**Product**
A corded robotic pool cleaner, with its power supply and a wheeled caddy that stores robot, supply and cable.

**Who needs it**
- Owners of private pools up to 200 m². They want floor, walls and waterline cleaned without vacuuming by hand.
- One person must move the set, launch the robot and lift it out.

**Targets**
- Volume: 5,000 a year
- Travel: at least 11 m/min
- Water filtered: at least 15 m³/h with clean filters
- Dirt: holds 3 litres and stops 0.2 mm sand. Emptied without tools and without turning the robot over
- Run time: chosen by the owner, up to 3 hours
- Can be steered from the poolside
- Reach: 16 m from the supply
- Stored set, cable coiled: within 850 × 700 mm on the ground and 950 mm high
- Mass without cables: at most 21 kg

**Power and safety**
- 220 V earthed household socket; supply rated 200 W
- At most 30 V DC in the water, isolated from the mains
- No finger reaches the impeller (IEC 61032 probe 19, 5.6 mm finger)

**Environment**
- Robot: IP68, 2 m deep, in chlorinated water
- Supply: IPX5, outdoors
- 5 to 45 °C, full sun

**Handling**
- The robot is lifted by hand while still full of water.
- The loaded caddy is pushed over paving.

**Our shop**
We assemble and test in house. Regular suppliers cover plastic and rubber moulding, hollow mouldings, extrusion, castings, machining, sheet metal, welding, printed prototypes, electronics, motors and standard parts.

## Design

**What the pool asks of the robot**

1. **Load cases.**
   - At 2 m the water presses with 20 kPa.
   - Lifted full, the robot is about 12.5 kg plus some 17 litres (a 312 × 388 × 190 mm hull less motor tank and floats), so about 290 N on the handle.
   - At the waterline I allow 37 N of drive: 5 N of submerged weight, 12 N as the top 50 mm leaves the water, and 20 N for brushes and cable.

2. **24 V through a floating cable.** All drives at their ratings take 7.4 A. Over 18 m, two 2.5 mm² cores have 0.25 ohm and lose 1.8 V, which the supply is trimmed up to cover. At 12 V the current doubles, and the same share of loss needs 10 mm² cores. A third core carries data. The 12 mm jacket is foamed PE, so that it floats.

**Staying on the wall**

3. **One axial pump in the middle, blowing up.** Its jet presses the robot onto the surface. A radial impeller would need a volute to turn the flow upward.
   - The 63 mm impeller has a 60 mm pitch. At 2,800 rpm it sweeps 30 m³/h without slip (60 mm × 2,800 × 2,985 mm²). I count on 20.
   - That flow through the 66 mm duct gives 9 N of thrust. At 15 m³/h it would be 5 N, no more than the submerged weight, so the wall sets the flow.
   - The motor is rated at 0.34 N m, or 100 W.

4. **Almost no weight in water.** Four closed-cell foam floats under the hood leave an estimated 0.55 kg. Vents let trapped air out of rim, cover and handle.

**Steering with two motors**

5. **Split rollers, one gearmotor a side.** A full-width roller cannot turn at two speeds. Each roller is therefore two halves on one fixed 8 mm stainless axle, and each side's motor drives its front and rear halves.
   - 40 rpm on 100 mm brushes gives 12.6 m/min.
   - 3 N m at a 50 mm radius gives 60 N a side, 120 N in all, against the 37 N needed.

6. **A toothed TPU track.** The motor sits 215 mm from each roller axis. A gear train would need several wheels in gritty water; one track passes the drive pulley, two guide wheels and both roller pulleys. It is moulded 0.8 % short and has no tensioner: 0.008 × 150 MPa × 65 mm² is about 78 N when new. How much of that the stretched TPU keeps over the years is to be tested. Six stainless 6900 bearings carry the drive pulleys and guide wheels.

7. **A loose hexagon pin** joins gearmotor and drive pulley. It rocks in both sockets, so an offset between tank and side plate does not load the seal. At the 6 N m peak an 8 mm round would see 60 MPa.

**Keeping water out, and letting it through**

8. **One sealed tank for three motors and the board.** Three separate pods would need three lids and three cable entries. The PBT-GF30 tank closes on a 3 mm NBR cord in a 2.3 mm groove, a 23 % squeeze, with 18 screws round the flange. Depth presses the lid on harder. Twin-lip seals close the three shafts. The pump motor's aluminium nose stands in the flow and cools it.

9. **Two baskets lifted from above.** A bag under the floor would mean turning the robot over. Each basket stands on a floor inlet under its own lid. It holds about 1.8 litres to the top of its windows, behind 180 micron mesh. A flap keeps the dirt in.

10. **Holding the hull's shape.** Blocked filters may raise the suction to an estimated 8 kPa, or 390 N on a 388 × 126 mm end wall. Eight tabs on the chassis catch the hood's skirt, so the walls are not drawn in.

11. **Guard.** Its rings leave gaps of at most 5 mm. With a basket out, 16 mm would be open to a finger under the duct. There 28 vanes on the tank's roof stand between the four ribs that carry the duct, and leave gaps of at most 5 mm too. They take about a quarter of the opening.

**Lifting and parking**

12. **Handle.** Two hollow ASA arms meet a two-shell grip, cemented into one beam. With 290 N at mid-span over 400 mm, a 24 × 26 mm waist with a 3.6 mm wall would see about 25 MPa. A jerk can double that and break ASA, so the waist measures 32 × 36 mm with the same wall, for 12 MPa (29,000 N mm / 2,460 mm³). A 4 mm vent in the middle of the grip's back lies where the pull is highest and about triples it there, to 36 MPa, which a jerk would double and break the grip. That vent must go; the two near the grip's ends lie higher and let the air out. The cable leaves through one pivot, where an O-ring closes the 0.7 mm beside it, and a toothed clamp takes its pull. The other pivot is blind, as a 7 mm bore would let pool water past the filters. Twelve 16 mm floor holes over rubber flaps drain the hull in about fifteen seconds.

13. **A hollow plastic caddy in three pieces.** A welded steel frame needs a coating that chips and still lacks a tray. Base and column lie at right angles, too much for one blown parison. Both are HDPE with 3 mm walls. The wheel axle pins them together, and wide heels on the column's legs lock in the base.

14. **Supply on the column.** A flame-retardant PC-ABS case closes on a die-cast aluminium back, which cools the 200 W module. The timer board holds the fuse, the output switch and the receiver for a hand remote. One key switches power, the other picks 1, 2 or 3 hours.

**Making 5,000 a year**

- Injection moulding: hull, tank, pulleys, baskets and handle. It asks for draft and thin ribs; side holes take slides. ASA for most parts in the sun, acetal for pulleys and guide wheels, PP where parts are welded.
- Blow moulding: caddy base and middle, with rounded edges. The column's mouth is cut to size.
- Rotational moulding: the caddy's loop, for an even wall round its wide ring.
- Rubber moulding: brush rings, tyres, drain flaps, tank gasket.
- Extruded PVC, sawn: roller tubes. Sawn and turned bar: axles and drive pins.
- Stamped galvanised steel: motor brackets. Die-cut sheet: supply gasket and friction washers.
- Bought: motors, seals, bearings, power module, connectors, keys, mesh, screws.

**Assembly and service**

1. Fit seals, socket, motors and pump to the tank. Close it with the lid that carries the board, then fit the impeller.
2. Put drain flaps and tank into the chassis.
3. Build the hood with floats and handle. Thread the cable through the pivot with its O-ring and wire its plug.
4. Set the hood on the chassis; plug in and clamp the cable through the hood's window.
5. Add filters and lids, then the cover, screwed from below, then the guard.
6. Lay in the rollers. Add pins, tracks, pulleys and guide wheels, then the side plates.
7. Build the caddy and supply separately. The supply slides down onto its bracket.

A track is changed by taking off one side plate with four screws, then the guide wheels and drive pulley behind it. The tank unplugs from the cable.

**Check against the brief**

| Target | Verdict |
|---|---|
| 5,000 a year | met by the chosen processes |
| Pools up to 200 m² | coverage to be tested; one pass without turns or overlap takes about 40 minutes (200 / (12.6 × 0.4)) |
| 11 m/min | met, 12.6 at rated speed |
| 15 m³/h | to be tested, with the drag of the vanes under the duct; 30 without slip |
| 3 litres | met, about 3.6 |
| Stops 0.2 mm sand | met at mesh (0.18) and basket rim (0.1); missed where some pool water gets past the filters: 0.3 mm at the cover's baffles, 0.4 mm at the drive hubs, 0.6 mm along the lids' hinges, the slits beside the lids' catches and a 3 mm vent in the cover. Rubber lips must close gaps and slits, and a valve that still passes air the vent |
| Emptied from above, no tools | met |
| Up to 3 hours | met by the timer; at 45 °C to be tested |
| Steering from poolside | to be tested |
| 16 m reach | met, 18 m cable |
| 850 × 700 × 950 mm | met: 735 × about 635 × 843, over handle and cable |
| 21 kg | met, 18.3 estimated |
| 220 V, 200 W | to be tested: 191 W at ratings, if the pump motor reaches the 78 % efficiency I assume; 258 W for seconds, within the module's 300 W for 5 s |
| At most 30 V, isolated | met, about 26 V at the supply |
| Finger guard | met, with gaps of at most 5 mm at the outlet and, with a basket out, under the duct |
| IP68 at 2 m, IPX5 | to be tested |
| Chlorinated water, full sun | ageing to be tested, above all of acetal and NBR in the pool; HDPE, PC, PC-ABS and the caddy's PP must be ordered in UV-stabilised grades |
| 5 to 45 °C | robot to be tested; missed at the supply, whose back may run near 90 °C on the hottest day, which burns: larger fins beside the column and a slotted guard have to be worked out from the module's heat |
| Walls and waterline | walls to be tested, as the vanes under the duct take some thrust too; waterline missed on these figures |
| Lifted full | to be tested without the grip's middle vent; 12 MPa in the grip, but about 36 beside that vent; so is whether one person can hold the 290 N until the hull drains |
| Pushed over paving | to be tested, on 140 mm wheels |

**Weak spots, all still open**
- On a wall, 9 N of thrust against 5.4 N of weight needs a friction coefficient of 0.6. Slimy tiles may not give it. With the top 50 mm out of the water, 17 N hangs on the same thrust and needs 1.9, so the robot slips back there. Even at 0.6, hanging there takes 28 N of thrust (17 / 0.6), and pulling the cable takes more: a stronger pump must be worked out, with hull and baskets checked for its higher suction, and if 200 W can't drive it, I must ask the buyer which matters more.
- With both rollers loaded alike, the track's slack side loses its tension above about 4.5 N m, and with one loaded alone above about 3 N m (78 N × 4/3 × 28.6 mm), so a jammed roller may make it jump teeth before the current limit acts. A lower limit or a tensioner must be worked out, from the tension an aged track still has.
- Fully blocked mesh overloads the baskets' thin window bars. The control board therefore stops the pump when its current shows clogging, and the cycle key's ring flashes; at what current is to be found by test. Thicker bars that bear the full suction must be worked out as well.

**Not yet in the model below**
- The supply's larger fins and slotted guard: no release without them.
- The grip's back without its middle vent: no release before.
- Lips, valve, pump, thicker basket bars, and the track's tensioner or lower current limit: needed before sale, not for trials.

design.py (build123d, millimetres) builds the pieces and their assembly, and ends with product, the parts list, where each made piece names the folder of its shop programs. Part 1 of 4:

FILE: design.py
"""Corded robotic pool cleaner on its caddy, with supply and floating cable."""

import math
from functools import cache

from build123d import *


# ---- general
SIDES = (-1, 1)
WALL = 2.5  # injection mouldings
DRAFT, SHUT_OFF = 1, 3  # degrees; the steeper one where a mould's halves shut on each other
BOSS_D, PILOT_D, CLEAR_D, WELL_D = 8.5, 3.4, 4.6, 9.2  # for ST4.2 screws
SMALL_BOSS_D, SMALL_PILOT_D, SMALL_CLEAR_D = 6.4, 2.3, 3.2  # for ST2.9 screws
SCREW_L, LONG_SCREW_L, SMALL_SCREW_L = 16, 25, 9.5
BOARD_T = 1.6
CABLE_D = 12

# ---- robot: its origin lies midway between the roller axes
ROBOT_Z = 101
ROLLER_X, ROLLER_L = 211, 465
BRUSH_D, BRUSH_L, BRUSH_RINGS, FINS, FIN_T = 100, 40, 5, 12, 3
TUBE_D, TUBE_WALL, TUBE_Y = 48, 2, 7
TUBE_L = BRUSH_L * BRUSH_RINGS
TUBE_KEYS, KEY_W, KEY_H, KEY_OUT, SPIGOT_L, PLUG_PLAY = 3, 4, 2, 1.2, 16, 0.3
FLOOD_HOLES, FLOOD_D, FLOOD_R = 6, 8, 14.5  # through plug and pulley, so that the tubes fill and drain
AXLE_D, AXLE_L, FORK_W = 8, 479.5, 3

PITCH, ROLLER_TEETH, DRIVE_TEETH = 10, 18, 18  # T10 teeth, 7 of them in mesh on the drive pulley
TRACK_Y, TRACK_W = 213, 19
TRACK_IN, TRACK_OUT, TOOTH_H, LUG_TIP = 0.8, 2.6, 2.5, 6.3  # from the pitch line
TRACK_BITE = 0.7  # on every wheel: 0.8 % short in 54 Shore D, it runs with 75 N of tension, for a pull of 105 N
TEETH_Y0, TEETH_Y1 = TRACK_Y - 0.5, ROLLER_L / 2
DRIVE_Z, GUIDE_D = 42, 55.5
GUIDE_X, GUIDE_Z = 66, 39
POST_X, POST_Z, POST_Y = 109, -8, 225.5
PILOT_PLAY, SLOT_PLAY, PILOT_L = 0.1, 0.8, 3  # of each pair of pilots one is round and one a slot
BEARING_ID, BEARING_OD, BEARING_W = 10, 22, 6  # 6900
HUB_D, HUB_Y, PIN_AF, PIN_Y, PIN_L, PIN_PLAY = 14, 190, 8, 166, 42.5, 0.7  # the play is at each end of the pin
PIN_GRIP, PIN_MOUTH = 8, 10.4  # the pin rocks in its two sockets, and takes 0.8 mm of offset
ROLLER_PITCH_R, DRIVE_PITCH_R = (n * PITCH / math.tau for n in (ROLLER_TEETH, DRIVE_TEETH))
PLATE_SCREWS = [(s * x, z) for x, z in ((GUIDE_X, GUIDE_Z), (POST_X, POST_Z)) for s in (-1, 1)]

PLATE_Y, PLATE_DEPTH, PLATE_LIP, PLATE_EDGE = 243, 30, 7, 6
PLATE_TOP, PLATE_ARM, NOTCH_W, NOTCH_H = 83, 39, 26, 5
SKID_X = 124  # the plate's lower wall backs the track over edges
PLATE_HALF = [(42, PLATE_TOP, 160), (98, 62, 70), (120, PLATE_ARM, 14), (244, PLATE_ARM, 35), (244, -31, 35), (180, -31, 60), (140, -23, 60)]

BODY_L, BODY_W, BODY_R = 312, 388, 20  # where chassis and hood meet
FLOOR_Z, JOINT_Z, CHASSIS_WALL = -32, 94, 3
FLOOR_TOP = FLOOR_Z + CHASSIS_WALL
INLET_X, INLET_L, INLET_W, INLET_H = 110, 150, 24, 12
DRAINS, DRAIN_D, DRAIN_HOLE, DRAIN_PCD, STEM_D = [(-105, -151), (105, 151)], 66, 16, 41, 5
BODY_SCREWS = [(sx * 168, sy * 152) for sx in (-1, 1) for sy in (-1, 1)]
BODY_CLEAR_D, BODY_SEAT = 5.6, [(4.9, 0), (7, 0), (6.9, 2.5), (5.6, 2.5), (4.95, 1.8)]  # a collar and two cheeks place the upper body by its bosses
SKIRT_INSET, TAB_PLAY, TAB_W, TAB_T, TAB_H, TAB_X, TAB_Y = 0.7, 0.4, 16, 2, 3, 45, 40  # by eight tabs the hood holds the chassis's walls out against the pump's suction

RIM_L, RIM_W, RIM_R, RIM_EDGE, RIM_H = 470, 456, 60, 20, 27
RIM_CREST, RIM_END, RIM_WAVE = 114, 100, 175
RIM_VENT_X, RIM_VENT_Y, RIM_VENT_D, CROWN_VENT_Y, CROWN_VENT_D = 22, 200, 5, 150, 3  # the air leaves rim and hood at their crests
ARCH_R, ARCH_TOP, DECK_DROP = 305, 171, 5
ARCH_Z, DECK_R = ARCH_TOP - ARCH_R, ARCH_R - DECK_DROP
COVER_L, COVER_W, COVER_R, COVER_EDGE, SKIRT_Z, SKIRT_X = 400, 396, 45, 19, 146, 160
OUTLET_D, DUCT_D, DUCT_Z, GUARD_Z, GUARD_H, GUARD_SCREW_X = 72, 66, 116, 143, 5, 42
GRILLE_RINGS, GRILLE_BAR, GRILLE_GAP = 6, 1.6, 4.8  # under the 5.6 mm finger of IEC 61032 probe 19
DIMPLE_X, DIMPLE_Y, DIMPLE_D, DIMPLE_H = 165, 158, 10, 0.8
SCOOP = [(-10, 50, 147), (-165, 84, 173)]  # y, width, floor
LID_X, LID_END, LID_W, LID_PIN_D, LID_PIN_L, LID_OPEN = 66, 165, 248, 5.6, 7, 115
LID_Z = ARCH_Z + math.sqrt(DECK_R**2 - LID_X**2)
LID_OPENING_X = 59
BAY_X0, BAY_X1, BAY_W, LID_GAP = 60.5, 151, 242, 0.6
CATCH_ROOT, CATCH_X, CATCH_L, CATCH_ARM, CATCH_SLIT, CATCH_BARB, CATCH_DROP = 143, 157, 8, 2.2, 1.8, 0.6, 3.3  # a spring arm in each side of a lid
DUCT_WINDOW, BAFFLE_T, BAFFLE_GAP = (108, 336, 10), 2, 0.3  # baffles keep the pump from drawing past the filters
DECK_RIB_T, DECK_RIB_H = 2, 20  # under each long edge of the hood's window
CRADLE_T, CRADLE_PLAY, CRADLE_LIP = 2.6, 0.3, 6  # four ribs on the tank carry the cover's duct, and centre it on the impeller
VANES, VANE_T = 32, 2  # under the duct, every eighth place taken by a cradle rib; they keep fingers from the impeller when a basket is out

BASKET_L, BASKET_W, BASKET_WALL, BASKET_DRAFT, SLEEVE_H = 68, 230, 2, 1.3, 24  # at its floor
WINDOW_W, WINDOW_H, WINDOW_BAR, WINDOW_Z, MESH_T = 48, 56, 5, 12, 0.3
RIM_GAP, BAR_D, BAR_WALL, BAR_L, BAR_Z = 0.1, 12, 2, 75, 144  # the rim's gap to the lid is finer than the mesh; the bar is the basket's handle
FLAP_X, FLAP_PIN_D, FLAP_OPEN, BASKET_GATE_X = -21, 4, 70, 25
FLOAT_L, FLOAT_W, FLOAT_X, FLOAT_Y, FLOAT_Z = 92, 51, 102, 162.5, 25  # they leave the flooded robot 0.55 kg under water, and right it

TANK_L, TANK_W, TANK_R, TANK_WALL, TANK_Z0, TANK_Z1 = 98, 346, 14, 3, -20, 100
FLANGE_OUT, FLANGE_T, TANK_LID_T = 14, 4.2, 3.5
CORD_D, CORD_OUT, GROOVE_W, GROOVE_H = 3, 1.5, 3.9, 2.3
FLANGE_X, TANK_SCREW_PITCH, TANK_RIBS, DOWEL_D, DOWEL_Y = 58, 53, (27, 80, 120), 4.5, 93
TANK_SCREWS = [(sx * FLANGE_X, k * TANK_SCREW_PITCH) for sx in (-1, 1) for k in range(-3, 4)] + [(sx * 28, sy * 182) for sx in (-1, 1) for sy in (-1, 1)]
TANK_FEET = [(sx * FLANGE_X, sy * 2.5 * TANK_SCREW_PITCH) for sx in (-1, 1) for sy in (-1, 1)]
MOUNT_Z, BRACKET_T, BRACKET_W, BRACKET_FOOT = 82, 2, 82, 54
MOTOR_Y, GEARBOX_D, GEARBOX_L, MOTOR_D, MOTOR_L, MOTOR_PCD = 158, 58, 42, 52, 72, 46
MOTOR_PILOT_D, OUTPUT_D, OUTPUT_Y = 20, 15, 184
BRACKET_SCREWS = [(sx * 35.5, y) for sx in (-1, 1) for y in (116, 146)]
DRIVE_SEAL, PUMP_SEAL = (OUTPUT_D, 26, 7), (8, 19, 7)  # lip seals: shaft, bore, width
DRIVE_SEAL_Y, PUMP_SEAL_Z = 174, 97
PUMP_D, PUMP_L, PUMP_EAR, PUMP_EAR_T = 64, 92, 28, 4
PUMP_BORE, PUMP_RING, PUMP_RING_Z, PUMP_GLAND = 35.6, (32, 2), 96, 1.6  # the motor's aluminium nose gives its heat to the pump's flow; O-ring 32 x 2
PUMP_SCREWS = [(sx * PUMP_EAR, sy * PUMP_EAR) for sx in (-1, 1) for sy in (-1, 1)]
IMPELLER_D, IMPELLER_Z, IMPELLER_H, IMPELLER_HUB, PUMP_END_D, PUMP_FLAT = 63, 113, 22, 13, 6, 5
BLADES, BLADE_SWEEP, BLADE_RISE, BLADE_T = 3, 96, 16, 2.4  # pitch 60
BULKHEAD_Y, BULKHEAD_THREAD, BULKHEAD_L, TANK_PLUG_L = 78, 20, 14, 42  # the cable plugs into the tank's roof
MATE_D, MATE_L, MATE_FLANGE, MATE_RECESS, MATE_DEPTH, MATE_PIN_L = 22, 8, 3, 17, 5, 7.5  # both connectors: keyed, three poles, M22 x 1 coupling nut
CABLE_PLUG_L, CABLE_PLUG_GRIP = 45, 30
CLAMP_X, CLAMP_Y, CLAMP_T, CLAMP_BITE = 20, 154, 3, 0.6
CONTROL_L, CONTROL_W, CONTROL_Y, CONTROL_Z, BOARD_INSET = 80, 116, 100, -12, 5
# pin 1 and pitch of the board's plugs: supply, right and left gearmotor, pump
CONTROL_PLUGS = {"supply": ((-32, -14), (0, -5.08)), "right": ((-23, -50), (2.5, 0)), "left": ((13, -50), (2.5, 0)), "pump": ((-3, -51), (5.08, 0))}

PIVOT_Z, PIVOT_THREAD, JOURNAL_D, COLLAR_D, KNOB_L, KNOB_RIBS = 130, 20, 22, 28, 27, 10
PIVOT_TAIL, PIVOT_THREAD_L, PIVOT_KEY_W, PIVOT_KEY_L = 13, 7.5, 3, 3
PAD_IN, PAD_Y, LINER_Y, LINER_T, EYE_L, WASHER_T = 190.6, 197.5, 200, 3.5, 7, 3
HANDLE_L, HANDLE_TILT, HANDLE_UP = 287, 1.8, 90
EYE_R, ARM_START, ARM_R0, ARM_R1, ARM_T, ARM_EDGE = 15, 29, 14.5, 27, 22, 5
INLAY_START, INLAY_R0, INLAY_R1, INLAY_T = 78, 7.5, 20, 1.3
ARM_RECESS_X, ARM_RECESS = 48, (20, 9, 0.6)
ARM_SCREWS, ARM_BOSS_H = (100, 190, 287), 14
ARM_FLOODS, ARM_FLOOD_D, GRIP_VENT_Y, GRIP_VENT_D = (40, 240, 298), 6, 165, 4  # water enters the arms by the pivots, and the air leaves the grip's back
GRIP_ROWS = [(0, 16, 253, 279, 289), (44, 16, 253, 279, 289), (64, 23, 250, 282, 292), (100, 26, 252, 295, 306),
             (150, 26, 250, 301, 313), (180, 25, 238, 301, 313), (LINER_Y, 23, 212, 299, 309)]  # across, half height, front, seam, back
GRIP_SCREWS, GRIP_JOINT, TONGUE_T, TONGUE_W = (100, 178), 284, 3.5, 30
GRIP_RECESS_D, GRIP_RECESS_H = 20, 1
GRIP_WALL = 3.6  # its waist lifts the flooded robot

# ---- caddy
SKIN, SKIN_EDGE = 3, 6  # wall and least outside radius of the hollow mouldings
WHEEL_X, WHEEL_D, WHEEL_RIM_D, TYRE_W, WHEEL_Y, SPOKES, HUB_W = -351, 140, 90, 30, 234, 5, 26
WHEEL_Z = WHEEL_D / 2
RIM_RIDGE, TYRE_STRETCH = [(0, -8.4), (1.2, -7.8), (1.2, -7.2), (0, -6.6)], 2  # the ridge keeps the tyre on
CADDY_AXLE_D, CADDY_AXLE_L, CADDY_THREAD_L, SLEEVE_D = 10, 516, 18, 14
BASE_W, BASE_EDGE, LUG_Y, LEG_Y, STEP_Y, STEP_Z, SHOULDER_Z, LEG_BACK = 526, 10, 216, 150, 45, 92, 143, -290
BASE_END, BASE_CORNER, TRAY_Y, DECK_Z, FOOT_X, FOOT_Y, FOOT_D = 224, 22, 246, 58, 150, 130, 60
BASE_SIDE = [(-408, 42, 13), (-408, SHOULDER_Z, 13), (-258, SHOULDER_Z, 40), (-252, 68, 22), (-198, 68, 35), (-163, 92, 28),
             (-128, 72, 45), (300, 72), (300, 9), (-245, 30, 60)]
COLUMN_X0, COLUMN_X1, COLUMN_Y, COLUMN_EDGE, SEAM_Z, SEAM_GAP, SOCKET_L = -139, -88, 58, 13, 462, 0.2, 62
MOUTH_WALL, MOUTH_L = 2.7, SOCKET_L + 2  # the column's mouth is sized after blowing
NOSE_SIDE = [(-384, 0), (-380, 135, 150), (-360, 194, 40), (COLUMN_X0, 294, 60), (COLUMN_X0, 500), (COLUMN_X1, 500),
             (COLUMN_X1, 385, 200), (-97, 260, 60), (-288, 184, 55), (LEG_BACK + 3, 0)]
NOSE_FRONT = [(250, 0), (246, 186, 75), (65, 283, 95), (COLUMN_Y, 385, 200), (COLUMN_Y, 500)]
NOSE_BOTTOM, RECESS_W = 40, 100
RECESSES = [(-352, 112, 166, 22), (-328, 188, 260, 14)]  # back, floor, top, radius: a grip bar stays between them
HEEL_X, HEEL_Y, HEEL_PLAY, LEG_PLAY = -336, 186, 0.5, 2.2  # the legs' wide heels lock the nose in the base over their whole height
TONGUE_TOP, TONGUE_LEAN, TONGUE_KNEE, LOOP_D, LOOP_LEAN, LOOP_X, LOOP_Z = 722, 5, 545, 46, 17.5, -109, 535
LOOP_HALF = [(38, 11), (160, 95, 130), (208, 250, 88), (0, 310, 280)]  # the tube's centre line, in its leaning plane
TONGUE_HALF, LOOP_BLEND = [(COLUMN_Y, SEAM_Z), (COLUMN_Y, 535, 100), (88, 640, 120), (74, TONGUE_TOP, 52)], 4
HOOK_W, HOOK_BOLT_Z, HOOK_BOLT_Y, HOOK_FLANGE = 22, 690, 18, 4.4
POST_PLATE_W, POST_PLATE_H, PLATE_POST_L, POST_HOLE_D = 50, 18, 50.7, 9
HOOK_SIDE = [(0, -24), (187, 0, 35), (208, 78, 8), (189, 83, 8), (163, 16, 22), (0, 16)]

# ---- supply: x across, y up, z from its back to its front
SUPPLY_AT, SUPPLY_TILT = (-156, 0, 370), 5
SUPPLY_W, SUPPLY_DEPTH, SUPPLY_BULGE, SUPPLY_BOTTOM, SUPPLY_TOP, SUPPLY_PEAK = 200, 108, 290, -68, 61, 80
KEY_PANEL_W, KEY_PANEL_Y, KEY_PANEL_Z, SOCKET_AT, SOCKET_HOLE, SOCKET_FLANGE, SOCKET_PITCH = 76, 66, 14, (-29, 66), 20, 32, 23
KEY_FALL, KEY_X, KEY_Z, KEY_D, KEY_FLANGE, KEY_L = SUPPLY_TILT + 2, 17, 70, 16, 21, 24  # the keys' hollow drains forward, on the caddy too
MAINS_AT, MAINS_HOLE = (-30, 62), 12.4
SUPPLY_SCREWS, SUPPLY_JOINT = [(sx * 74, sy * 42) for sx, sy in ((-1, 1), (1, 1))] + [(sx * 56, -52) for sx in (-1, 1)], 70
BACK_T, SUPPLY_GASKET_T, SUPPLY_GASKET_GAP, SEAL_WASHER_T = 2.5, 3, 2, 1
SMPS_L, SMPS_W, SMPS_H, SMPS_INSET, SMPS_Z = 127, 76.2, 36, 5.7, -SUPPLY_GASKET_GAP  # the 5 x 3 inch pattern; its base plate lies on the back
COOLING_FINS, COOLING_X, COOLING_PITCH, COOLING_Y, COOLING_T, COOLING_H, CAST_DRAFT = 7, 43, 7.5, (-38, 33), 2.4, 7, 3
EARTH_AT, EARTH_H, LOCK_WASHER_T, TERMINAL_T, TERMINAL_REACH, TERMINAL_H = (-76, 0), 9, 0.5, 0.8, 8, 9
TIMER_L, TIMER_W, TIMER_Z = 84, 60, 92
TIMER_PLUGS = {"in": ((33, 10), (0, -5.08)), "out": ((33, -4), (0, -5.08)), "cycle": ((-5, -23), (2.5, 0)), "power": ((12, -23), (2.5, 0))}
SHELF_W, SHELF_T, SHELF_BOLT_Z, SHELF_FOOT, SHELF_TOP = 72, 3.2, 428, 2.5, 74
CLAW_Y, CLAW_L, CLAW_REACH, CLAW_PLAY = 22, 16, 4.5, 0.4  # two claws hold the supply to its bracket


# ---------------------------------------------------------------- sketches and features


def up(x=0, y=0, z=0):
    return Plane((x, y, z), (1, 0, 0), (0, 0, 1))


def down(x=0, y=0, z=0):
    return Plane((x, y, z), (1, 0, 0), (0, 0, -1))


def side(s, y=0, x=0, z=0):
    """Looks outward on the side s, y from the middle; its own y is up."""
    return Plane((x, s * y, z), (-s, 0, 0), (0, s, 0))


def along(s, x=0, y=0, z=0):
    """Looks along s * X; its own y is up."""
    return Plane((x, y, z), (0, s, 0), (s, 0, 0))


def lean(height, angle=DRAFT):
    return height * math.tan(math.radians(angle))


def polar(r, angle):
    return r * math.cos(math.radians(angle)), r * math.sin(math.radians(angle))


def corners(length, width, inset=0):
    return [(sx * (length / 2 - inset), sy * (width / 2 - inset)) for sx in (-1, 1) for sy in (-1, 1)]


def mirrored(half):
    return half + [(-p[0], *p[1:]) for p in reversed(half) if p[0]]


def lengthwise(half):
    return half + [(x, -y, *r) for x, y, *r in reversed(half)]


def run(points, close=False):
    """Lines through corners (x, y) or (x, y, radius)."""
    spots, arcs = [Vector(*p[:2]) for p in points], []
    for k, p in enumerate(points):
        a, b = spots[k - 1] - spots[k], spots[(k + 1) % len(spots)] - spots[k]
        if len(p) < 3 or p[2] <= 0:
            arcs.append([spots[k]])
            continue
        a, b, half = a.normalized(), b.normalized(), math.radians(a.get_angle(b)) / 2
        reach, crown = p[2] / math.tan(half), p[2] / math.sin(half) - p[2]
        arcs.append([spots[k] + a * reach, spots[k] + (a + b).normalized() * crown, spots[k] + b * reach])
    edges = []
    for k, arc in enumerate(arcs):
        if len(arc) == 3:
            edges.append(Edge.make_three_point_arc(*arc))
        following = arcs[(k + 1) % len(arcs)][0]
        if (close or k < len(arcs) - 1) and (following - arc[-1]).length > 1e-6:
            edges.append(Edge.make_line(arc[-1], following))
    return Wire(edges)


def drawn_in(points, inset):
    """Rounded corners, anticlockwise, moved inward."""
    if sum(a[0] * b[1] - b[0] * a[1] for a, b in zip(points, [*points[1:], points[0]])) < 0:
        points = points[::-1]
    moved = []
    for k, p in enumerate(points):
        here = Vector(*p[:2])
        a, b = (here - Vector(*points[k - 1][:2])).normalized(), (Vector(*points[(k + 1) % len(points)][:2]) - here).normalized()
        here += Vector(-a.Y - b.Y, a.X + b.X) * (inset / (1 + a.dot(b)))
        moved.append((here.X, here.Y, p[2] - math.copysign(1, a.cross(b).Z) * inset if len(p) > 2 and p[2] else 0))
    return moved


def outline(points, inset=0):
    return Face(run(drawn_in(points, inset), close=True))


def rounded(length, width, radius=0, inset=0):
    return outline([(sx * length / 2, sy * width / 2, radius) for sx, sy in ((1, 1), (-1, 1), (-1, -1), (1, -1))], inset)


def disc(d):
    return Face(Wire.make_circle(d / 2))


def pilot(d, slotted):
    """The hole for a pilot of d: round, or a slot along X."""
    r = (d + PILOT_PLAY) / 2
    return teardrop(-SLOT_PLAY / 2, r, SLOT_PLAY / 2, r) if slotted else disc(2 * r)


def hexagon(across_flats):
    return outline([polar(across_flats / math.sqrt(3), 60 * k) for k in range(6)])


def teardrop(x0, r0, x1, r1):
    """Two circles on X and their tangents."""
    angle = math.degrees(math.acos((r0 - r1) / (x1 - x0)))
    a, b, c, d = (Vector(x) + Vector(*polar(r, s * angle)) for x, r, s in ((x0, r0, 1), (x0, r0, -1), (x1, r1, -1), (x1, r1, 1)))
    return Face(Wire([Edge.make_three_point_arc(a, (x0 - r0, 0), b), Edge.make_line(b, c), Edge.make_three_point_arc(c, (x1 + r1, 0), d), Edge.make_line(d, a)]))


def listed(planes):
    return planes if isinstance(planes, list) else [planes]


def pad(planes, face, height, taper=0, mode=Mode.ADD):
    """Extrudes a sketch from each plane."""
    solid = Solid.extrude_taper(face, (0, 0, height), taper) if taper else Solid.extrude(face, (0, 0, height))
    add([solid.moved(p.location) for p in listed(planes)], mode=mode)


def pocket(planes, face, depth, taper=0):
    pad(planes, face, depth, taper, Mode.SUBTRACT)


def boss(planes, d, height, taper=0.5, mode=Mode.ADD):
    """A round boss, d across at its foot."""
    turned(planes, [(0, 0), (d / 2, 0), (d / 2 - lean(height, taper), height), (0, height)], mode)


def bore(planes, d, depth, taper=0):
    boss(planes, d, depth, taper, Mode.SUBTRACT)


def turned(planes, points, mode=Mode.ADD):
    """Revolves corners (r, z) about each plane's normal."""
    solid = Solid.revolve(Plane.XZ * outline(points), 360, Axis.Z)
    add([solid.moved(p.location) for p in listed(planes)], mode=mode)


def ribs(planes, points, thickness, angles=(0,)):
    """Ribs of the side view (r, z) round each plane's normal; they thin toward z."""
    z0, z1 = min(p[1] for p in points), max(p[1] for p in points)
    half = lambda z: thickness / 2 - lean(z - z0, 0.6)
    rib = Solid.make_loft([Wire.make_polygon([(r, s * half(z), z) for r, z in points]) for s in (-1, 1)], ruled=True)
    add([rib.moved(p.location * Rot(0, 0, a)) for p in listed(planes) for a in angles])


def block(x0, x1, y0, y1, z0, z1, radius=0, grow=0):
    """A box with all its edges rounded, grown by a wall."""
    box = Solid.make_box(x1 - x0 + 2 * grow, y1 - y0 + 2 * grow, z1 - z0 + 2 * grow, up(x0 - grow, y0 - grow, z0 - grow))
    return box.fillet(radius + grow, box.edges()) if radius else box


def across(face, width):
    """A side view (x, z), drawn out along Y to both sides."""
    return Solid.extrude(side(-1, width / 2) * face, (0, width, 0))


def sharp_edges(part):
    faces = {}
    for face in part.faces():
        for edge in face.edges():
            faces.setdefault(edge, []).append(face)
    return [e for e, pair in faces.items() if len(pair) == 2 and e.length > 1e-3 and pair[0].normal_at(e @ 0.5).get_angle(pair[1].normal_at(e @ 0.5)) > 8]


def smooth(rows, count):
    """Rows at even steps, on curves that pass through the given ones and never overshoot them."""
    steps = [math.hypot(b[0] - a[0], max(abs(v - u) for u, v in zip(a[1:], b[1:]))) for a, b in zip(rows, rows[1:])]
    rates = [[(v - u) / h for u, v in zip(a, b)] for a, b, h in zip(rows, rows[1:], steps)]
    slopes = [rates[0], *([2 * p * q / (p + q) if p * q > 0 else 0 for p, q in zip(a, b)] for a, b in zip(rates, rates[1:])), rates[-1]]
    out = []
    for i in range(count):
        s, k = i * sum(steps) / (count - 1), 0
        while k < len(steps) - 1 and s > steps[k]:
            s, k = s - steps[k], k + 1
        t, h = s / steps[k], steps[k]
        out.append([(1 + 2 * t) * (1 - t) ** 2 * a + t * (1 - t) ** 2 * h * p + t * t * (3 - 2 * t) * b + t * t * (t - 1) * h * q
                    for a, b, p, q in zip(rows[k], rows[k + 1], slopes[k], slopes[k + 1])])
    return out


# ---------------------------------------------------------------- caddy


def wheel_arch(s, grow):
    """What the base leaves free for a wheel, under its fender."""
    view = outline([(-480, -40, 8), (-205, -40, 8), (-264, 38, 30), (-273, 106, 30), (-320, 135, 8), (-480, 135, 8)], -grow)
    arch = Solid.extrude(side(-1, LUG_Y - grow) * view, (0, -100, 0))
    arch = arch.fillet(5 + grow, arch.edges().group_by(Axis.Y)[-1])
    return arch if s < 0 else arch.mirror(Plane.XZ)


def tray(grow):
    """What the base leaves free for the robot."""
    low = ROBOT_Z - BRUSH_D / 2  # its floor dips under the two brushes
    plan = [(300, TRAY_Y), (-249, TRAY_Y, 8), (-249, 218, 11), (-266, 208, 8)]
    with BuildPart() as room:
        add(across(outline(mirrored([(ROLLER_X - 48, DECK_Z, 25), (ROLLER_X - 28, low, 25), (320, low), (320, 200)]), -grow), 600))
        pad(up(), outline(lengthwise(plan), -grow), 190, mode=Mode.INTERSECT)
        fillet([e for e in sharp_edges(room.part) if e.bounding_box().max.Z < 100 and e.center().X < 290], 4 + grow)
    return room.part


def leg_slot(s, grow):
    """What the base leaves free for a leg of the nose and its heel."""
    back, front, leg, heel = LEG_BACK + 3 + HEEL_PLAY, HEEL_X - HEEL_PLAY, LEG_Y + LEG_PLAY, HEEL_Y + LEG_PLAY
    plan = [(-450, STEP_Y), (back, STEP_Y, 4), (back, heel, 4), (front, heel, 4), (front, leg, 8), (-450, leg)]
    return Solid.extrude(up(z=-20) * outline([(x, s * y, *r) for x, y, *r in plan], -grow), (0, 0, 220))


def beside_leg(s, grow):
    """What the nose leaves free for the base, under its shoulder."""
    plan = [(-500, LEG_Y), (HEEL_X, LEG_Y, 4), (HEEL_X, HEEL_Y, 8), (-200, HEEL_Y), (-200, 350), (-500, 350)]
    room = Solid.extrude(up(z=-50) * outline([(x, s * y, *r) for x, y, *r in plan], -grow), (0, 0, SHOULDER_Z + 50 + grow))
    return room.fillet(2 + grow, room.edges().group_by(Axis.Z)[-1])


@cache
def base_form(inset=0):
    """The caddy's base, or with inset the room in it."""
    with BuildPart() as form:
        add(across(outline(BASE_SIDE, inset), 600))
        pad(up(z=-10), outline(lengthwise([(-500, BASE_W / 2), (BASE_END - 22, BASE_W / 2, BASE_CORNER), (BASE_END, 180, 120)]), inset), 200, mode=Mode.INTERSECT)
        rim = [e for e in form.edges() if abs(e.center().Y) > 1 and e.bounding_box().size.X > 1e-3 or e.center().X > BASE_END - 5 and e.bounding_box().size.Z < 1e-3]
        fillet(rim, BASE_EDGE - inset)
        boss([down(FOOT_X, s * FOOT_Y, 30) for s in SIDES], FOOT_D - 2 * inset, 30 - inset, 5)
        feet = [e for e in form.edges() if abs(e.center(CenterOf.MASS).X - FOOT_X) < 5 and e.is_closed]
        fillet([e for e in feet if e.center().Z > 8], 4 + inset)
        cuts = [tray(inset), block(-450, LEG_BACK + 4, -LEG_Y, LEG_Y, STEP_Z, 200, 4, inset)]
        for s in SIDES:
            cuts += [wheel_arch(s, inset), leg_slot(s, inset),
                     block(-450, -378, *sorted((s * 100, s * 300)), -20, 200, 4, inset),
                     block(-450, -302, *sorted((s * (LUG_Y + 0.5), s * 300)), 100, 200, 4, inset)]
        for cut in cuts:
            add(cut, mode=Mode.SUBTRACT)
        fillet(sharp_edges(form.part), SKIN_EDGE - inset)
    return form.part


BLOW_HOLE_Z, BLOW_HOLE_D = 34, 16


def make_caddy_base():
    with BuildPart() as part:
        add(base_form())
        add(base_form(SKIN), mode=Mode.SUBTRACT)
        bore(side(1, -BASE_W / 2, WHEEL_X, WHEEL_Z), CADDY_AXLE_D + 0.3, BASE_W)
        bore(along(-1, BASE_END + 1, 0, BLOW_HOLE_Z), BLOW_HOLE_D, 10)
    return part.part


@cache
def nose_form(inset=0):
    """The caddy's nose and column, running on past the seam; with inset the room in it."""
    with BuildPart() as form:
        add(across(outline(NOSE_SIDE, inset), 600))
        pad(along(1, -500), outline(mirrored(NOSE_FRONT), inset), 600, mode=Mode.INTERSECT)
        fillet([e for e in form.edges() if abs(e.center().Y) > 1 and e.bounding_box().size.Z > 1e-3], COLUMN_EDGE - inset)
        cuts = [block(-500, 0, -300, 300, -50, NOSE_BOTTOM, 0, inset),
                block(-500, -200, -STEP_Y - 1.5, STEP_Y + 1.5, -50, STEP_Z + 1.5, 4, inset),  # the base's step passes between the legs
                *(beside_leg(s, inset) for s in SIDES),
                *(block(-480, back, -RECESS_W / 2, RECESS_W / 2, floor, top, r, inset) for back, floor, top, r in RECESSES)]
        for cut in cuts:
            add(cut, mode=Mode.SUBTRACT)
        fillet(sharp_edges(form.part), SKIN_EDGE - inset)
    return form.part


COLUMN_X, COLUMN_T = (COLUMN_X0 + COLUMN_X1) / 2, COLUMN_X1 - COLUMN_X0
SUPPLY = Plane(SUPPLY_AT, (0, -1, 0), (-math.cos(math.radians(SUPPLY_TILT)), 0, math.sin(math.radians(SUPPLY_TILT))))
SHELF_HOLES = [along(1, COLUMN_X0, s * HOOK_BOLT_Y, SHELF_BOLT_Z) for s in SIDES]


def make_caddy_middle():
    with BuildPart() as part:
        add(nose_form())
        add(nose_form(SKIN), mode=Mode.SUBTRACT)
        split(bisect_by=up(z=SEAM_Z - SEAM_GAP), keep=Keep.BOTTOM)
        pocket(down(COLUMN_X, 0, SEAM_Z), rounded(COLUMN_T, 2 * COLUMN_Y, COLUMN_EDGE, MOUTH_WALL), MOUTH_L)
        bore(side(1, -BASE_W / 2, WHEEL_X, WHEEL_Z), CADDY_AXLE_D + 0.3, BASE_W)
        bore(SHELF_HOLES, POST_HOLE_D, COLUMN_T)
    return part.part


LOOP = Plane((LOOP_X, 0, LOOP_Z), (0, 1, 0), (math.cos(math.radians(LOOP_LEAN)), 0, math.sin(math.radians(LOOP_LEAN))))
SPIGOT_INSET, SPIGOT_LEAD, SPIGOT_TAPER = MOUTH_WALL + 0.5, 10, 10
HOOK = Plane((COLUMN_X1 - lean(HOOK_BOLT_Z - TONGUE_KNEE, TONGUE_LEAN), 0, HOOK_BOLT_Z), (1, 0, lean(1, TONGUE_LEAN)), (0, -1, 0))
TONGUE_THICK = COLUMN_T * math.cos(math.radians(TONGUE_LEAN))
HOOK_BOLTS = [Plane(HOOK.from_local_coords((0, 0, s * HOOK_BOLT_Y)), z_dir=-HOOK.x_dir) for s in SIDES]


@cache
def loop_form(inset=0):
    """The caddy's loop with its stem, tongue and spigot; with inset the room in it."""
    with BuildPart() as form:
        shift = lean(800 - TONGUE_KNEE, TONGUE_LEAN)
        add(across(outline([(COLUMN_X1, 400), (COLUMN_X1, TONGUE_KNEE, 300), (COLUMN_X1 - shift, 800), (COLUMN_X0 - shift, 800), (COLUMN_X0, TONGUE_KNEE, 300), (COLUMN_X0, 400)], inset), 300))
        pad(along(1, -200), outline(mirrored(TONGUE_HALF), inset), 200, mode=Mode.INTERSECT)
        sides = [e for e in form.edges() if e.center().Z > SEAM_Z + 10 and e.bounding_box().size.X < 20 and (e.bounding_box().size.Z > 1e-3 or e.center().Z > TONGUE_TOP - 5)]
        fillet(sides, COLUMN_EDGE - inset)
        way = LOOP * run(mirrored(LOOP_HALF))
        tube = Solid.sweep(Plane(way @ 0, LOOP.z_dir, way % 0) * disc(LOOP_D - 2 * inset), way)
        stem = form.part
        add(tube)
        fillet([e for e in form.edges() if stem.shell().distance_to(e @ 0.5) < 1e-3 and tube.shell().distance_to(e @ 0.5) < 1e-3], LOOP_BLEND + inset)
        spigot = rounded(COLUMN_T, 2 * COLUMN_Y, COLUMN_EDGE, SPIGOT_INSET + inset)
        pad(down(COLUMN_X, 0, SEAM_Z + 10), spigot, SOCKET_L + 10 - SPIGOT_LEAD)
        pad(down(COLUMN_X, 0, SEAM_Z - SOCKET_L + SPIGOT_LEAD), spigot, SPIGOT_LEAD - inset, SPIGOT_TAPER)  # lead-in
        fillet(form.edges().group_by(Axis.Z)[0], SKIN_EDGE - inset)
        if inset:
            fillet(min((w for f in form.faces().filter_by(Axis.Z) if abs(f.center().Z - SEAM_Z - inset) < 1e-3 for w in f.wires()), key=lambda w: w.length).edges(), SPIGOT_INSET - 0.1)
    return form.part


def make_caddy_loop():
    with BuildPart() as part:
        add(loop_form())
        add(loop_form(SKIN), mode=Mode.SUBTRACT)
        bore([p.offset(-1) for p in SHELF_HOLES + HOOK_BOLTS], POST_HOLE_D, COLUMN_T + 2)
    return part.part


def hook_room(inset):
    return outline([(HOOK_FLANGE - 2.8, y) if x == 0 else (x, y, *r) for x, y, *r in HOOK_SIDE], inset)


def flange_t(z):
    return HOOK_FLANGE - lean(abs(z + HOOK_W / 2), 0.6)


def make_cable_hook():
    """x out from the column, y up, z across; a ribbed channel, open to the far side."""
    with BuildPart() as part:
        pad(up(z=-HOOK_W / 2), outline(HOOK_SIDE), HOOK_W, DRAFT)
        fillet([e for e in part.edges().group_by(Axis.Z)[-1] if e.center().X > 1], 3)
        for s in SIDES:  # the flange on the column
            ends = [(z, flange_t(z), 38 - abs(z + HOOK_W / 2) / 20) for z in (-HOOK_W / 2, s * (HOOK_BOLT_Y + 9))]
            add(Solid.make_loft([up(t / 2, -4, z) * rounded(t, high).outer_wire() for z, t, high in ends], ruled=True))
        pocket(up(z=-HOOK_W / 2), hook_room(3), HOOK_W - 3, DRAFT)
        for x, y0, y1 in ((40, -17, 14.5), (80, -12, 14.5), (120, -7, 14.5)):
            pad(down(x, (y0 + y1) / 2, HOOK_W / 2 - 2), rounded(2, y1 - y0), HOOK_W - 4, 0.5)
        bore([along(1, -1).shift_origin((-1, 0, s * HOOK_BOLT_Y)) for s in SIDES], CLEAR_D, HOOK_FLANGE + 2)
    return part.part


def make_post_plate():
    """z = 0 on the column; its posts pass through it and take the screws of the hook or the supply bracket."""
    posts = [down(s * HOOK_BOLT_Y) for s in SIDES]
    with BuildPart() as part:
        pad(up(), rounded(POST_PLATE_W, POST_PLATE_H, 4), 2, 5)
        boss(posts, POST_HOLE_D - 0.2, PLATE_POST_L)
        bore([up(s * HOOK_BOLT_Y, 0, -PLATE_POST_L) for s in SIDES], PILOT_D + 0.2, PLATE_POST_L + 2, 0.5)
    return part.part


def make_wheel():
    """z outward from the middle of the tyre; a web that is folded out into five spokes."""
    r, half, hub = WHEEL_RIM_D / 2, TYRE_W / 2 - 2, SLEEVE_D / 2 + 0.2
    z0 = LUG_Y + 0.6 - WHEEL_Y
    with BuildPart() as part:
        turned(up(), [(hub, -7.5), (hub + 0.1, z0), (hub + 2.8, z0), (hub + 3, -9), (r - 3, -9), (r - 2.9, -half), (r - 0.3, -half), *((r + h, z) for h, z in RIM_RIDGE), (r - 0.4, half),
                      (r - 2.8, half), (r - 3.2, -6), (hub + 3.2, -6), (hub + 2.8, z0 + HUB_W), (hub + 0.15, z0 + HUB_W)])
        for k in range(SPOKES):
            spoke = outline([(hub + 1.5, -3.5), (r - 2.6, -10), (r - 0.8, 0), (r - 2.6, 10), (hub + 1.5, 3.5)])
            pad(up(z=-6.5).rotated((0, 0, 36 + k * 360 / SPOKES)), spoke, 14, 2)
            hollow = outline([(hub + 3.4, -1.6), (r - 4.2, -7.2), (r - 3.2, 0), (r - 4.2, 7.2), (hub + 3.4, 1.6)])
            pocket(up(z=-9).rotated((0, 0, 36 + k * 360 / SPOKES)), hollow, 14, 2)
    return part.part


def make_tyre():
    r0, r1, half = (WHEEL_RIM_D - TYRE_STRETCH) / 2, WHEEL_D / 2, TYRE_W / 2
    with BuildPart() as part:
        turned(up(), [(r0, 2 - half), (r0 + 3, -half, 3), (r1, -half, 9), (r1, half, 9), (r0 + 3, half, 3), (r0, half - 2), *((r0 + h, z) for h, z in reversed(RIM_RIDGE))])
        for s in SIDES:  # a fine ring in each side wall
            turned(up(), [(r1 - 12, s * (half + 1)), (r1 - 11.6, s * (half - 0.8)), (r1 - 10.4, s * (half - 0.8)), (r1 - 10, s * (half + 1))], Mode.SUBTRACT)
    return part.part


def rod(d, length, edge):
    with BuildPart() as part:
        Cylinder(d / 2, length)
        chamfer(part.edges().filter_by(GeomType.CIRCLE), edge)
    return part.part


def ring(inner, outer, height):
    with BuildPart() as part:
        with BuildSketch():
            Circle(outer / 2)
            Circle(inner / 2, mode=Mode.SUBTRACT)
        extrude(amount=height)
    return part.part


CADDY_AXLE_EDGE, AXLE_EDGE = 1, 0.6
SLEEVE_L, SLEEVE_WALL = HUB_W + 1.2, 1.9


def make_caddy_axle():
    return rod(CADDY_AXLE_D, CADDY_AXLE_L, CADDY_AXLE_EDGE)  # M10 at both ends


def make_sleeve():
    return ring(SLEEVE_D - 2 * SLEEVE_WALL, SLEEVE_D, SLEEVE_L)


# ---------------------------------------------------------------- the robot's body


def rim_line(drop, reach=300):
    """The wave of the rim's top (x, z), lowered by drop."""
    radius = (RIM_WAVE**2 + (RIM_CREST - RIM_END) ** 2) / (4 * (RIM_CREST - RIM_END))
    knee = (RIM_CREST - RIM_END) ** 2 / (4 * RIM_WAVE) + RIM_WAVE / 4
    half = [(knee, RIM_CREST, radius - 5), (RIM_WAVE - knee, RIM_END, radius - 5), (reach, RIM_END), (reach, -100)]
    return outline(mirrored(half), drop)


def arch(drop=0, width=600):
    """All that lies under the cover's arch, lowered by drop."""
    return Solid.make_cylinder(ARCH_R - drop, width, Plane((0, -width / 2, ARCH_Z), (0, 0, -1), (0, 1, 0)))


def chassis_form(inset=0):
    with BuildPart() as form:
        pad(down(z=JOINT_Z), rounded(BODY_L, BODY_W, BODY_R, inset), JOINT_Z - FLOOR_Z - inset, DRAFT)
        fillet(form.edges().group_by(Axis.Z)[0], 6 - inset)
    return form.part


FORK_SIDE = [(BODY_L / 2 - 4, -14), (ROLLER_X + 10.5, -10, 4), (ROLLER_X + 11, 4), (ROLLER_X + 7, 13, 8), (BODY_L / 2 + 4, 34), (BODY_L / 2 + 1, JOINT_Z), (BODY_L / 2 - 2, JOINT_Z)]
HUB_BORE = (HUB_D + 0.8, 25, 0.5)


def make_chassis():
    """The tub under the rim."""
    foot = BODY_W / 2 - 3
    with BuildPart() as part:
        add(chassis_form())
        pad([down(x - math.copysign(3.5, x), y, JOINT_Z) for x, y in BODY_SCREWS], rounded(23, 20, 4), CHASSIS_WALL, DRAFT)
        turned(up(*BODY_SCREWS[0], JOINT_Z), BODY_SEAT)
        ribs(up(*BODY_SCREWS[2], JOINT_Z), BODY_SEAT, 6, (90, 270))
        tabs = [Plane((x, y, JOINT_Z), (x, 0, 0), (0, 0, 1)) for x, y in corners(BODY_L, 2 * TAB_Y)]
        tabs += [Plane((x, y, JOINT_Z), (0, y, 0), (0, 0, 1)) for x, y in corners(2 * TAB_X, BODY_W)]
        inner = TAB_PLAY - SKIRT_INSET
        ribs(tabs, [(inner, 0), (inner + TAB_T, 0), (inner + TAB_T - 0.1, TAB_H), (inner + 0.9, TAB_H), (inner + 0.1, TAB_H - 1.2)], TAB_W)
        ribs([-p for p in tabs], [(-1, 0), (inner + TAB_T, 0), (-1, 8)], TAB_W)
        for x, y in BODY_SCREWS:
            ribs([down(x, y + s * 7.5, JOINT_Z - 1) for s in SIDES], [(-4, 0), (14, 0), (14, 24), (-3.8, 3)], 2.2, (180 if x > 0 else 0,))
        for s in SIDES:
            posts = [side(s, foot, x, z) for x, z in PLATE_SCREWS]
            seat = POST_Y - BEARING_W - 0.15 - foot
            turned(posts, [(0, 0), (5.4, 0), (5.05, seat), (4.99, seat), (4.99, POST_Y - foot - 0.5), (4.47, POST_Y - foot), (0, POST_Y - foot)])
            ribs(posts, [(4, 0), (13, 0), (6.4, seat), (4, seat)], 2.2, (0, 90, 180, 270))
            boss(side(s, foot, 0, DRIVE_Z), HUB_D + 6.4, TEETH_Y0 - 3.1 - foot)
            cheek = Solid.make_loft([up(s * (BODY_L / 2 + 35), 0, z) * rounded(80, FORK_W + w).outer_wire() for z, w in ((-15, -0.4), (JOINT_Z, 1.5))], ruled=True)
            add(across(outline([(s * x, *rest) for x, *rest in FORK_SIDE]), 10) & cheek)
            pocket(side(1, -5, s * ROLLER_X, 0), outline([(-4.6, -20), (4.6, -20), (4.15, 4.1, 4.1), (-4.15, 4.1, 4.1)]), 10)
        add(chassis_form(CHASSIS_WALL), mode=Mode.SUBTRACT)
        inlets = [(s * INLET_X, 0) for s in SIDES]
        pad([up(x, y, FLOOR_TOP - 1) for x, y in inlets], rounded(INLET_W + 4, INLET_L + 4, 6), INLET_H + 1, DRAFT)
        pocket([up(x, y, FLOOR_Z) for x, y in inlets], rounded(INLET_W, INLET_L, 4), 20, DRAFT)
        feet, stand = [up(x, y, FLOOR_Z) for x, y in TANK_FEET], TANK_Z0 - TANK_LID_T - FLOOR_Z
        boss([p.offset(1) for p in feet], WELL_D + 4.8, stand - 1)
        bore(feet, WELL_D + 0.3, stand - WALL, DRAFT)
        bore(feet, CLEAR_D, 20)
        r, tip = DOWEL_D / 2, TANK_Z0 + FLANGE_T + 1 - FLOOR_TOP  # dowels for the tank's flange
        turned([up(FLANGE_X, s * DOWEL_Y, FLOOR_TOP) for s in SIDES], [(0, -1), (r + 0.12, -1), (r, tip - 1), (r - 0.7, tip), (0, tip)])
        bore([down(s * (INLET_X + BASKET_GATE_X), 0, FLOOR_TOP) for s in SIDES], 10, 0.8, 30)  # room for the scar of each basket's gate
        for x, y in DRAINS:
            bore(up(x, y, FLOOR_Z), STEM_D, 4)
            bore([up(x + u, y + v, FLOOR_Z) for u, v in (polar(DRAIN_PCD / 2, 60 * k) for k in range(6))], DRAIN_HOLE, 4)
        bore([down(x, y, JOINT_Z) for x, y in BODY_SCREWS], BODY_CLEAR_D, CHASSIS_WALL)
        for s in SIDES:
            bore([side(-s, -POST_Y, x, z) for x, z in PLATE_SCREWS], PILOT_D + 0.1, POST_Y - foot - 0.5, 0.5)
            bore(side(-s, -TEETH_Y0, 0, DRIVE_Z), *HUB_BORE)
    return part.part


@cache
def hood_form(inset=0):
    """The dark rim with the hood on it; with inset the room under them."""
    with BuildPart() as form:
        pad(up(z=60), rounded(RIM_L, RIM_W, RIM_R, inset), 80, 1.5)
        add(across(rim_line(inset), 600), mode=Mode.INTERSECT)
        fillet([e for e in form.edges() if e.bounding_box().min.Z > 80 and (e.bounding_box().size.Y < 300 or abs(e.center().X) > 220)], RIM_EDGE - inset)
        add(hood_top(inset))
    return form.part


def hood_top(inset=0):
    with BuildPart() as form:
        pad(up(z=JOINT_Z), rounded(BODY_L, BODY_W, BODY_R, inset), 90, DRAFT)
        deck = outline(mirrored([(BODY_W / 2 + 1, 100), (BODY_W / 2 + 1, DECK_R, 17)]), inset)
        add(Solid.revolve(Plane((0, 0, ARCH_Z), (0, 1, 0), (1, 0, 0)) * deck, 360, Axis((0, 0, ARCH_Z), (0, 1, 0))).rotate(Axis((0, 0, ARCH_Z), (0, 1, 0)), 180), mode=Mode.INTERSECT)
    return form.part


COVER_BOSS_Z = RIM_END + 0.4  # the cover stands on the rim by four bosses, screwed from below

def make_upper_body():
    with BuildPart() as part:
        add(hood_form())
        add(hood_form(WALL), mode=Mode.SUBTRACT)
        add(across(rim_line(RIM_H, 400), 600), mode=Mode.SUBTRACT)
        with BuildPart(mode=Mode.PRIVATE) as skirt:  # the hood's wall runs down onto the chassis
            pad(up(z=JOINT_Z), rounded(BODY_L, BODY_W, BODY_R, SKIRT_INSET), RIM_CREST - JOINT_Z, -0.6)
            pocket(up(z=JOINT_Z), rounded(BODY_L, BODY_W, BODY_R, WALL), RIM_CREST - JOINT_Z, DRAFT)
        add(skirt.part)
        boss([down(x, y, COVER_BOSS_Z) for x, y in BODY_SCREWS], CLEAR_D + 4.8, COVER_BOSS_Z - JOINT_Z)
        bore([up(x, y, JOINT_Z) for x, y in BODY_SCREWS], CLEAR_D, 10)
        pocket(up(z=150), rounded(*DUCT_WINDOW), 30)  # window for duct and scoop
        rib_x, reach = DUCT_WINDOW[0] / 2 + 0.5 + DECK_RIB_T / 2, DUCT_WINDOW[1] / 2
        root = ARCH_Z + math.sqrt((DECK_R - WALL / 2) ** 2 - rib_x**2)
        ribs([down(s * rib_x, 0, root) for s in SIDES], mirrored([(reach, 0), (reach - DECK_RIB_H, DECK_RIB_H)]), DECK_RIB_T, (90,))
        bore([down(x, y, RIM_CREST + 1) for x, y in corners(2 * RIM_VENT_X, 2 * RIM_VENT_Y)], RIM_VENT_D, 6)
        for s in SIDES:
            bay = s * (BAY_X0 + BAY_X1) / 2
            pocket(up(bay, 0, 110), rounded(BAY_X1 - BAY_X0, BAY_W, 3), 70)
            pocket(up(s * (BAY_X0 + 9), 0, 140), rounded(18, LID_W + 1), 40)  # room for the lid's heel
            for t in SIDES:  # cradles of the lid's pins
                r = LID_PIN_D / 2 + 0.2
                pad(down(s * LID_X, t * (LID_W / 2 + 6), LID_Z - 1.6), rounded(2 * r + 3, 11), r + 0.3, DRAFT)
                pocket(side(t, LID_W / 2, s * LID_X, LID_Z), outline(mirrored([(r, -r, r - 0.1), (r + 0.15, 6)])), LID_PIN_L + 0.6)
            boss(side(s, PAD_IN + 1, 0, PIVOT_Z), 2 * EYE_R - 2.6, PAD_Y - PAD_IN - 1, DRAFT)
            pad(side(s, PAD_IN, 0, PIVOT_Z + 2), rounded(30, 34), 1.5)  # square seat for the nut
            bore(side(s, PAD_IN - 4, 0, PIVOT_Z), PIVOT_THREAD + 0.3, 16)
            pocket([Plane(side(-s, -PAD_Y, 0, PIVOT_Z).location * Rot(0, 0, a)) for a in (0, 90)], rounded(JOURNAL_D + 0.2, PIVOT_KEY_W + 0.4), PIVOT_KEY_L + 0.4, 0.5)  # for the pivot's keys
    return part.part


def under_skirt():
    """All below the cover's lower edge."""
    end = RIM_END + 0.5
    edge = Wire([Edge.make_three_point_arc((SKIRT_X, end), (0, SKIRT_Z), (-SKIRT_X, end)), *run([(-SKIRT_X, end), (-400, end), (-400, -100), (400, -100), (400, end), (SKIRT_X, end)]).edges()])
    return across(Face(edge), 800)


@cache
def cover_form(inset=0):
    with BuildPart() as form:
        pad(up(z=40), rounded(COVER_L + 4, COVER_W + 2, COVER_R, inset), 150, DRAFT)
        add(arch(inset), mode=Mode.INTERSECT)
        fillet([e for e in form.edges() if e.bounding_box().min.Z > 60], COVER_EDGE - inset)
    return form.part


def outlet_form(grow=0):
    """Outlet, duct, scoop and the notches for the guard's ears, grown by a wall."""
    with BuildPart() as form:
        r0, r1, top = OUTLET_D / 2 + grow, DUCT_D / 2 + grow, ARCH_TOP + 10
        turned(up(), [(0, DUCT_Z), (r1, DUCT_Z), (r1 + 0.3, GUARD_Z - grow), (r0 - 0.5, GUARD_Z - grow), (r0 + 0.2, top), (0, top)])
        notch = rounded(2 * GUARD_SCREW_X + 12 + 2 * grow, 12 + 2 * grow, 5.9 + grow)
        pad(down(z=top), notch, top - GUARD_Z + grow, 0.7)
        scoops = [side(1, y) * outline(mirrored([(w / 2, floor, 20), (w / 2 + 3, floor + 50)]), -grow).outer_wire() for y, w, floor in SCOOP]
        add(Solid.make_loft(scoops, ruled=True))
    return form.part


def make_cover():
    with BuildPart() as part:
        add(cover_form())
        add(cover_form(WALL), mode=Mode.SUBTRACT)
        add(under_skirt(), mode=Mode.SUBTRACT)
        with BuildPart(mode=Mode.PRIVATE) as inside:
            add(outlet_form(WALL))
            boss([down(s * GUARD_SCREW_X, 0, GUARD_Z - 1) for s in SIDES], SMALL_BOSS_D, 9)
            boss([down(x, y, 130) for x, y in BODY_SCREWS], BOSS_D + 0.3, 130 - COVER_BOSS_Z)
        with BuildPart(mode=Mode.PRIVATE) as baffle:  # round the hood's window
            pad(down(z=ARCH_TOP), rounded(*DUCT_WINDOW, -1.5 - BAFFLE_T), 15, DRAFT)
            pocket(down(z=ARCH_TOP), rounded(*DUCT_WINDOW, -1.5), 15, -DRAFT)
            add(arch(DECK_DROP - BAFFLE_GAP), mode=Mode.SUBTRACT)
        add([inside.part & cover_form(WALL / 2), baffle.part & arch(WALL / 2)])
        add(outlet_form(), mode=Mode.SUBTRACT)
        bore([down(s * GUARD_SCREW_X, 0, GUARD_Z) for s in SIDES], SMALL_PILOT_D, 12, 0.5)
        bore([up(x, y, COVER_BOSS_Z) for x, y in BODY_SCREWS], PILOT_D + 0.1, 16.8, 0.5)
        with BuildPart(mode=Mode.PRIVATE) as reliefs:  # over the lids' pins
            pad([up(s * LID_X, t * (LID_W + LID_PIN_L) / 2, LID_Z - 2) for s in SIDES for t in SIDES], rounded(8, LID_PIN_L + 2), 8)
        add(reliefs.part & arch(DECK_DROP - LID_PIN_D / 2 - 0.4), mode=Mode.SUBTRACT)
        bore(down(0, CROWN_VENT_Y, ARCH_TOP + 1), CROWN_VENT_D, 5)
        with BuildPart(mode=Mode.PRIVATE) as dimples:
            boss([up(x, y, RIM_CREST) for x, y in corners(2 * DIMPLE_X, 2 * DIMPLE_Y)], DIMPLE_D, 20, -DRAFT)
        add(dimples.part - arch(DIMPLE_H), mode=Mode.SUBTRACT)
        half = LID_W / 2 + LID_GAP
        opening = [(LID_OPENING_X, half, 3), (LID_END + 14, half, 30), (LID_END + 50, half + 50), (260, half + 50)]
        pocket([up(z=90).rotated((0, 0, a)) for a in (0, 180)], outline(lengthwise(opening)), 100)
    return part.part


def lid_form(inset=0):
    """In the robot's frame, shut, on the side +X; the heel is rounded about the pins."""
    heel = Solid.make_cylinder(DECK_DROP - inset, LID_W + 2, side(1, -LID_W / 2 - 1, LID_X, LID_Z))
    slope = math.degrees(math.asin(LID_X / DECK_R))
    with BuildPart() as form:
        add(arch(inset))
        add(block(0, 300, -200, 200, -100, 100).moved(up(LID_X, 0, LID_Z).location * Rot(0, slope, 0)), mode=Mode.INTERSECT)
        add(heel)
        plan = rounded(LID_END - LID_X + 20, LID_W + 0.4, 3, inset)
        pad(up((LID_END + LID_X) / 2 - 10, 0, 110), plan, 70, 0.7, Mode.INTERSECT)
    return form.part


CATCH_SLIT_Y = LID_W / 2 - CATCH_ARM - CATCH_SLIT / 2


def catch_room(s):
    return block(CATCH_X - CATCH_L / 2, CATCH_X + CATCH_L / 2, *sorted((s * (LID_W / 2 - 1), s * (LID_W / 2 + 10))), RIM_END, ARCH_TOP)


def catch(s):
    """A wedge that snaps under the cover's edge: a ramp of 36 degrees to shut the lid, and one of 45 to open it."""
    crest, reach = LID_W / 2 + LID_GAP + CATCH_BARB, 1.6
    section = [(crest - reach, CATCH_DROP - 0.1 - reach), (crest, CATCH_DROP - 0.1), (crest, CATCH_DROP + 0.1), (crest - reach, CATCH_DROP + 0.1 + lean(reach, 90 - 36))]
    face = Face(Wire.make_polygon([(0, s * y, ARCH_TOP - drop) for y, drop in section]))
    return Solid.revolve(face, 90, Axis((0, 0, ARCH_Z), (0, 1, 0))) & catch_room(s)


def make_filter_lid():
    baffle_z = ARCH_Z + math.sqrt(DECK_R**2 - BAY_X1**2)
    with BuildPart() as part:
        add(lid_form())
        add(lid_form(WALL), mode=Mode.SUBTRACT)
        add([catch(s) for s in SIDES])
        with BuildPart(mode=Mode.PRIVATE) as baffle:  # behind the bay
            pad(down(BAY_X1 + 2.3, 0, baffle_z + 7), rounded(BAFFLE_T, 2 * CATCH_SLIT_Y), 12, DRAFT)
        add(baffle.part & lid_form(WALL / 2))
        slit = outline([(CATCH_ROOT, -CATCH_SLIT / 2, 0.6), (LID_END + 5, -CATCH_SLIT / 2), (LID_END + 5, CATCH_SLIT / 2), (CATCH_ROOT, CATCH_SLIT / 2, 0.6)])
        pocket([up(0, s * CATCH_SLIT_Y, 112) for s in SIDES], slit, 30, 0.6)
        add(arch(DECK_DROP - 0.1), mode=Mode.SUBTRACT)
        boss([side(s, LID_W / 2 - 2.2, LID_X, LID_Z) for s in SIDES], LID_PIN_D, LID_PIN_L + 2.2, 0)
    return part.part


def make_outlet_guard():
    """Rings on six spokes: no finger reaches the impeller."""
    r = OUTLET_D / 2 - 0.9
    with BuildPart() as part:
        radii = [r - k * (GRILLE_BAR + GRILLE_GAP) for k in range(GRILLE_RINGS)]
        for outer in radii:
            turned(up(), [(outer - GRILLE_BAR, 0), (outer, 0), (outer - 0.1, GUARD_H), (outer - GRILLE_BAR + 0.1, GUARD_H)])
        hub = radii[-1] - GRILLE_BAR / 2
        ribs(up(), [(hub, 0), (r - 1, 0), (r - 1, GUARD_H), (hub, GUARD_H)], 1.8, range(0, 360, 60))
        ribs(down(), [(0, 0), (DUCT_D / 2 - 1, 0), (DUCT_D / 2 - 6, 3), (0, 3)], 1.8, range(0, 360, 60))
        pad([up(s * (GUARD_SCREW_X - 1.5)) for s in SIDES], rounded(13, 10, 4), 2, DRAFT)
        bore([up(s * GUARD_SCREW_X) for s in SIDES], SMALL_CLEAR_D, 3)
    return part.part


def basket_form(inset=0, height=200):
    """A filter basket in its own frame: z up from the chassis's floor, +x toward the robot's end."""
    top = rounded(BASKET_L + 2 * lean(height, BASKET_DRAFT), BASKET_W + 2 * lean(height, BASKET_DRAFT), 9, inset)
    with BuildPart() as form:
        pad(down(z=height), top, height - inset, BASKET_DRAFT)
    return form.part


def basket_wall(s, depth=0):
    """The outside of a long wall, its origin on the floor; depth goes inward."""
    way = Vector(s, 0, -lean(1, BASKET_DRAFT))
    return Plane((s * BASKET_L / 2, 0, 0), (0, s, 0), way).offset(-depth)


WINDOWS = [((k - 1.5) * (WINDOW_W + WINDOW_BAR), WINDOW_Z + WINDOW_H / 2 + row * (WINDOW_H + WINDOW_BAR)) for k in range(4) for row in range(2)]
FLAP_Z, FLAP_HOOK_Y, FLAP_FINGER_Y, FLAP_TAIL_Y, FORK_T = SLEEVE_H + 2.3, 66, 59, 25, 3
FLAP_SEAT, FLAP_BARB = FLAP_PIN_D / 2 + 0.15, 0.8  # the pin snaps in between each hook and its finger
SLEEVE_W, SLEEVE_LONG = INLET_W + 5.4, INLET_L + 5.4


def window_places(s):
    return [along(s, s * (BASKET_L / 2 + lean(z, BASKET_DRAFT) - 3), y, z) for y, z in WINDOWS]


def hook_mouths():
    """The room under the two hooks, open toward the inner wall."""
    section = outline([(-30, -FLAP_SEAT - 0.5), (FLAP_SEAT, -FLAP_SEAT, FLAP_SEAT - 0.2), (FLAP_SEAT, FLAP_SEAT, 0.8), (-30, FLAP_SEAT + 0.5)])
    return [across(section, FORK_T + 2).moved(Pos(FLAP_X, s * FLAP_HOOK_Y, FLAP_Z)) for s in SIDES]
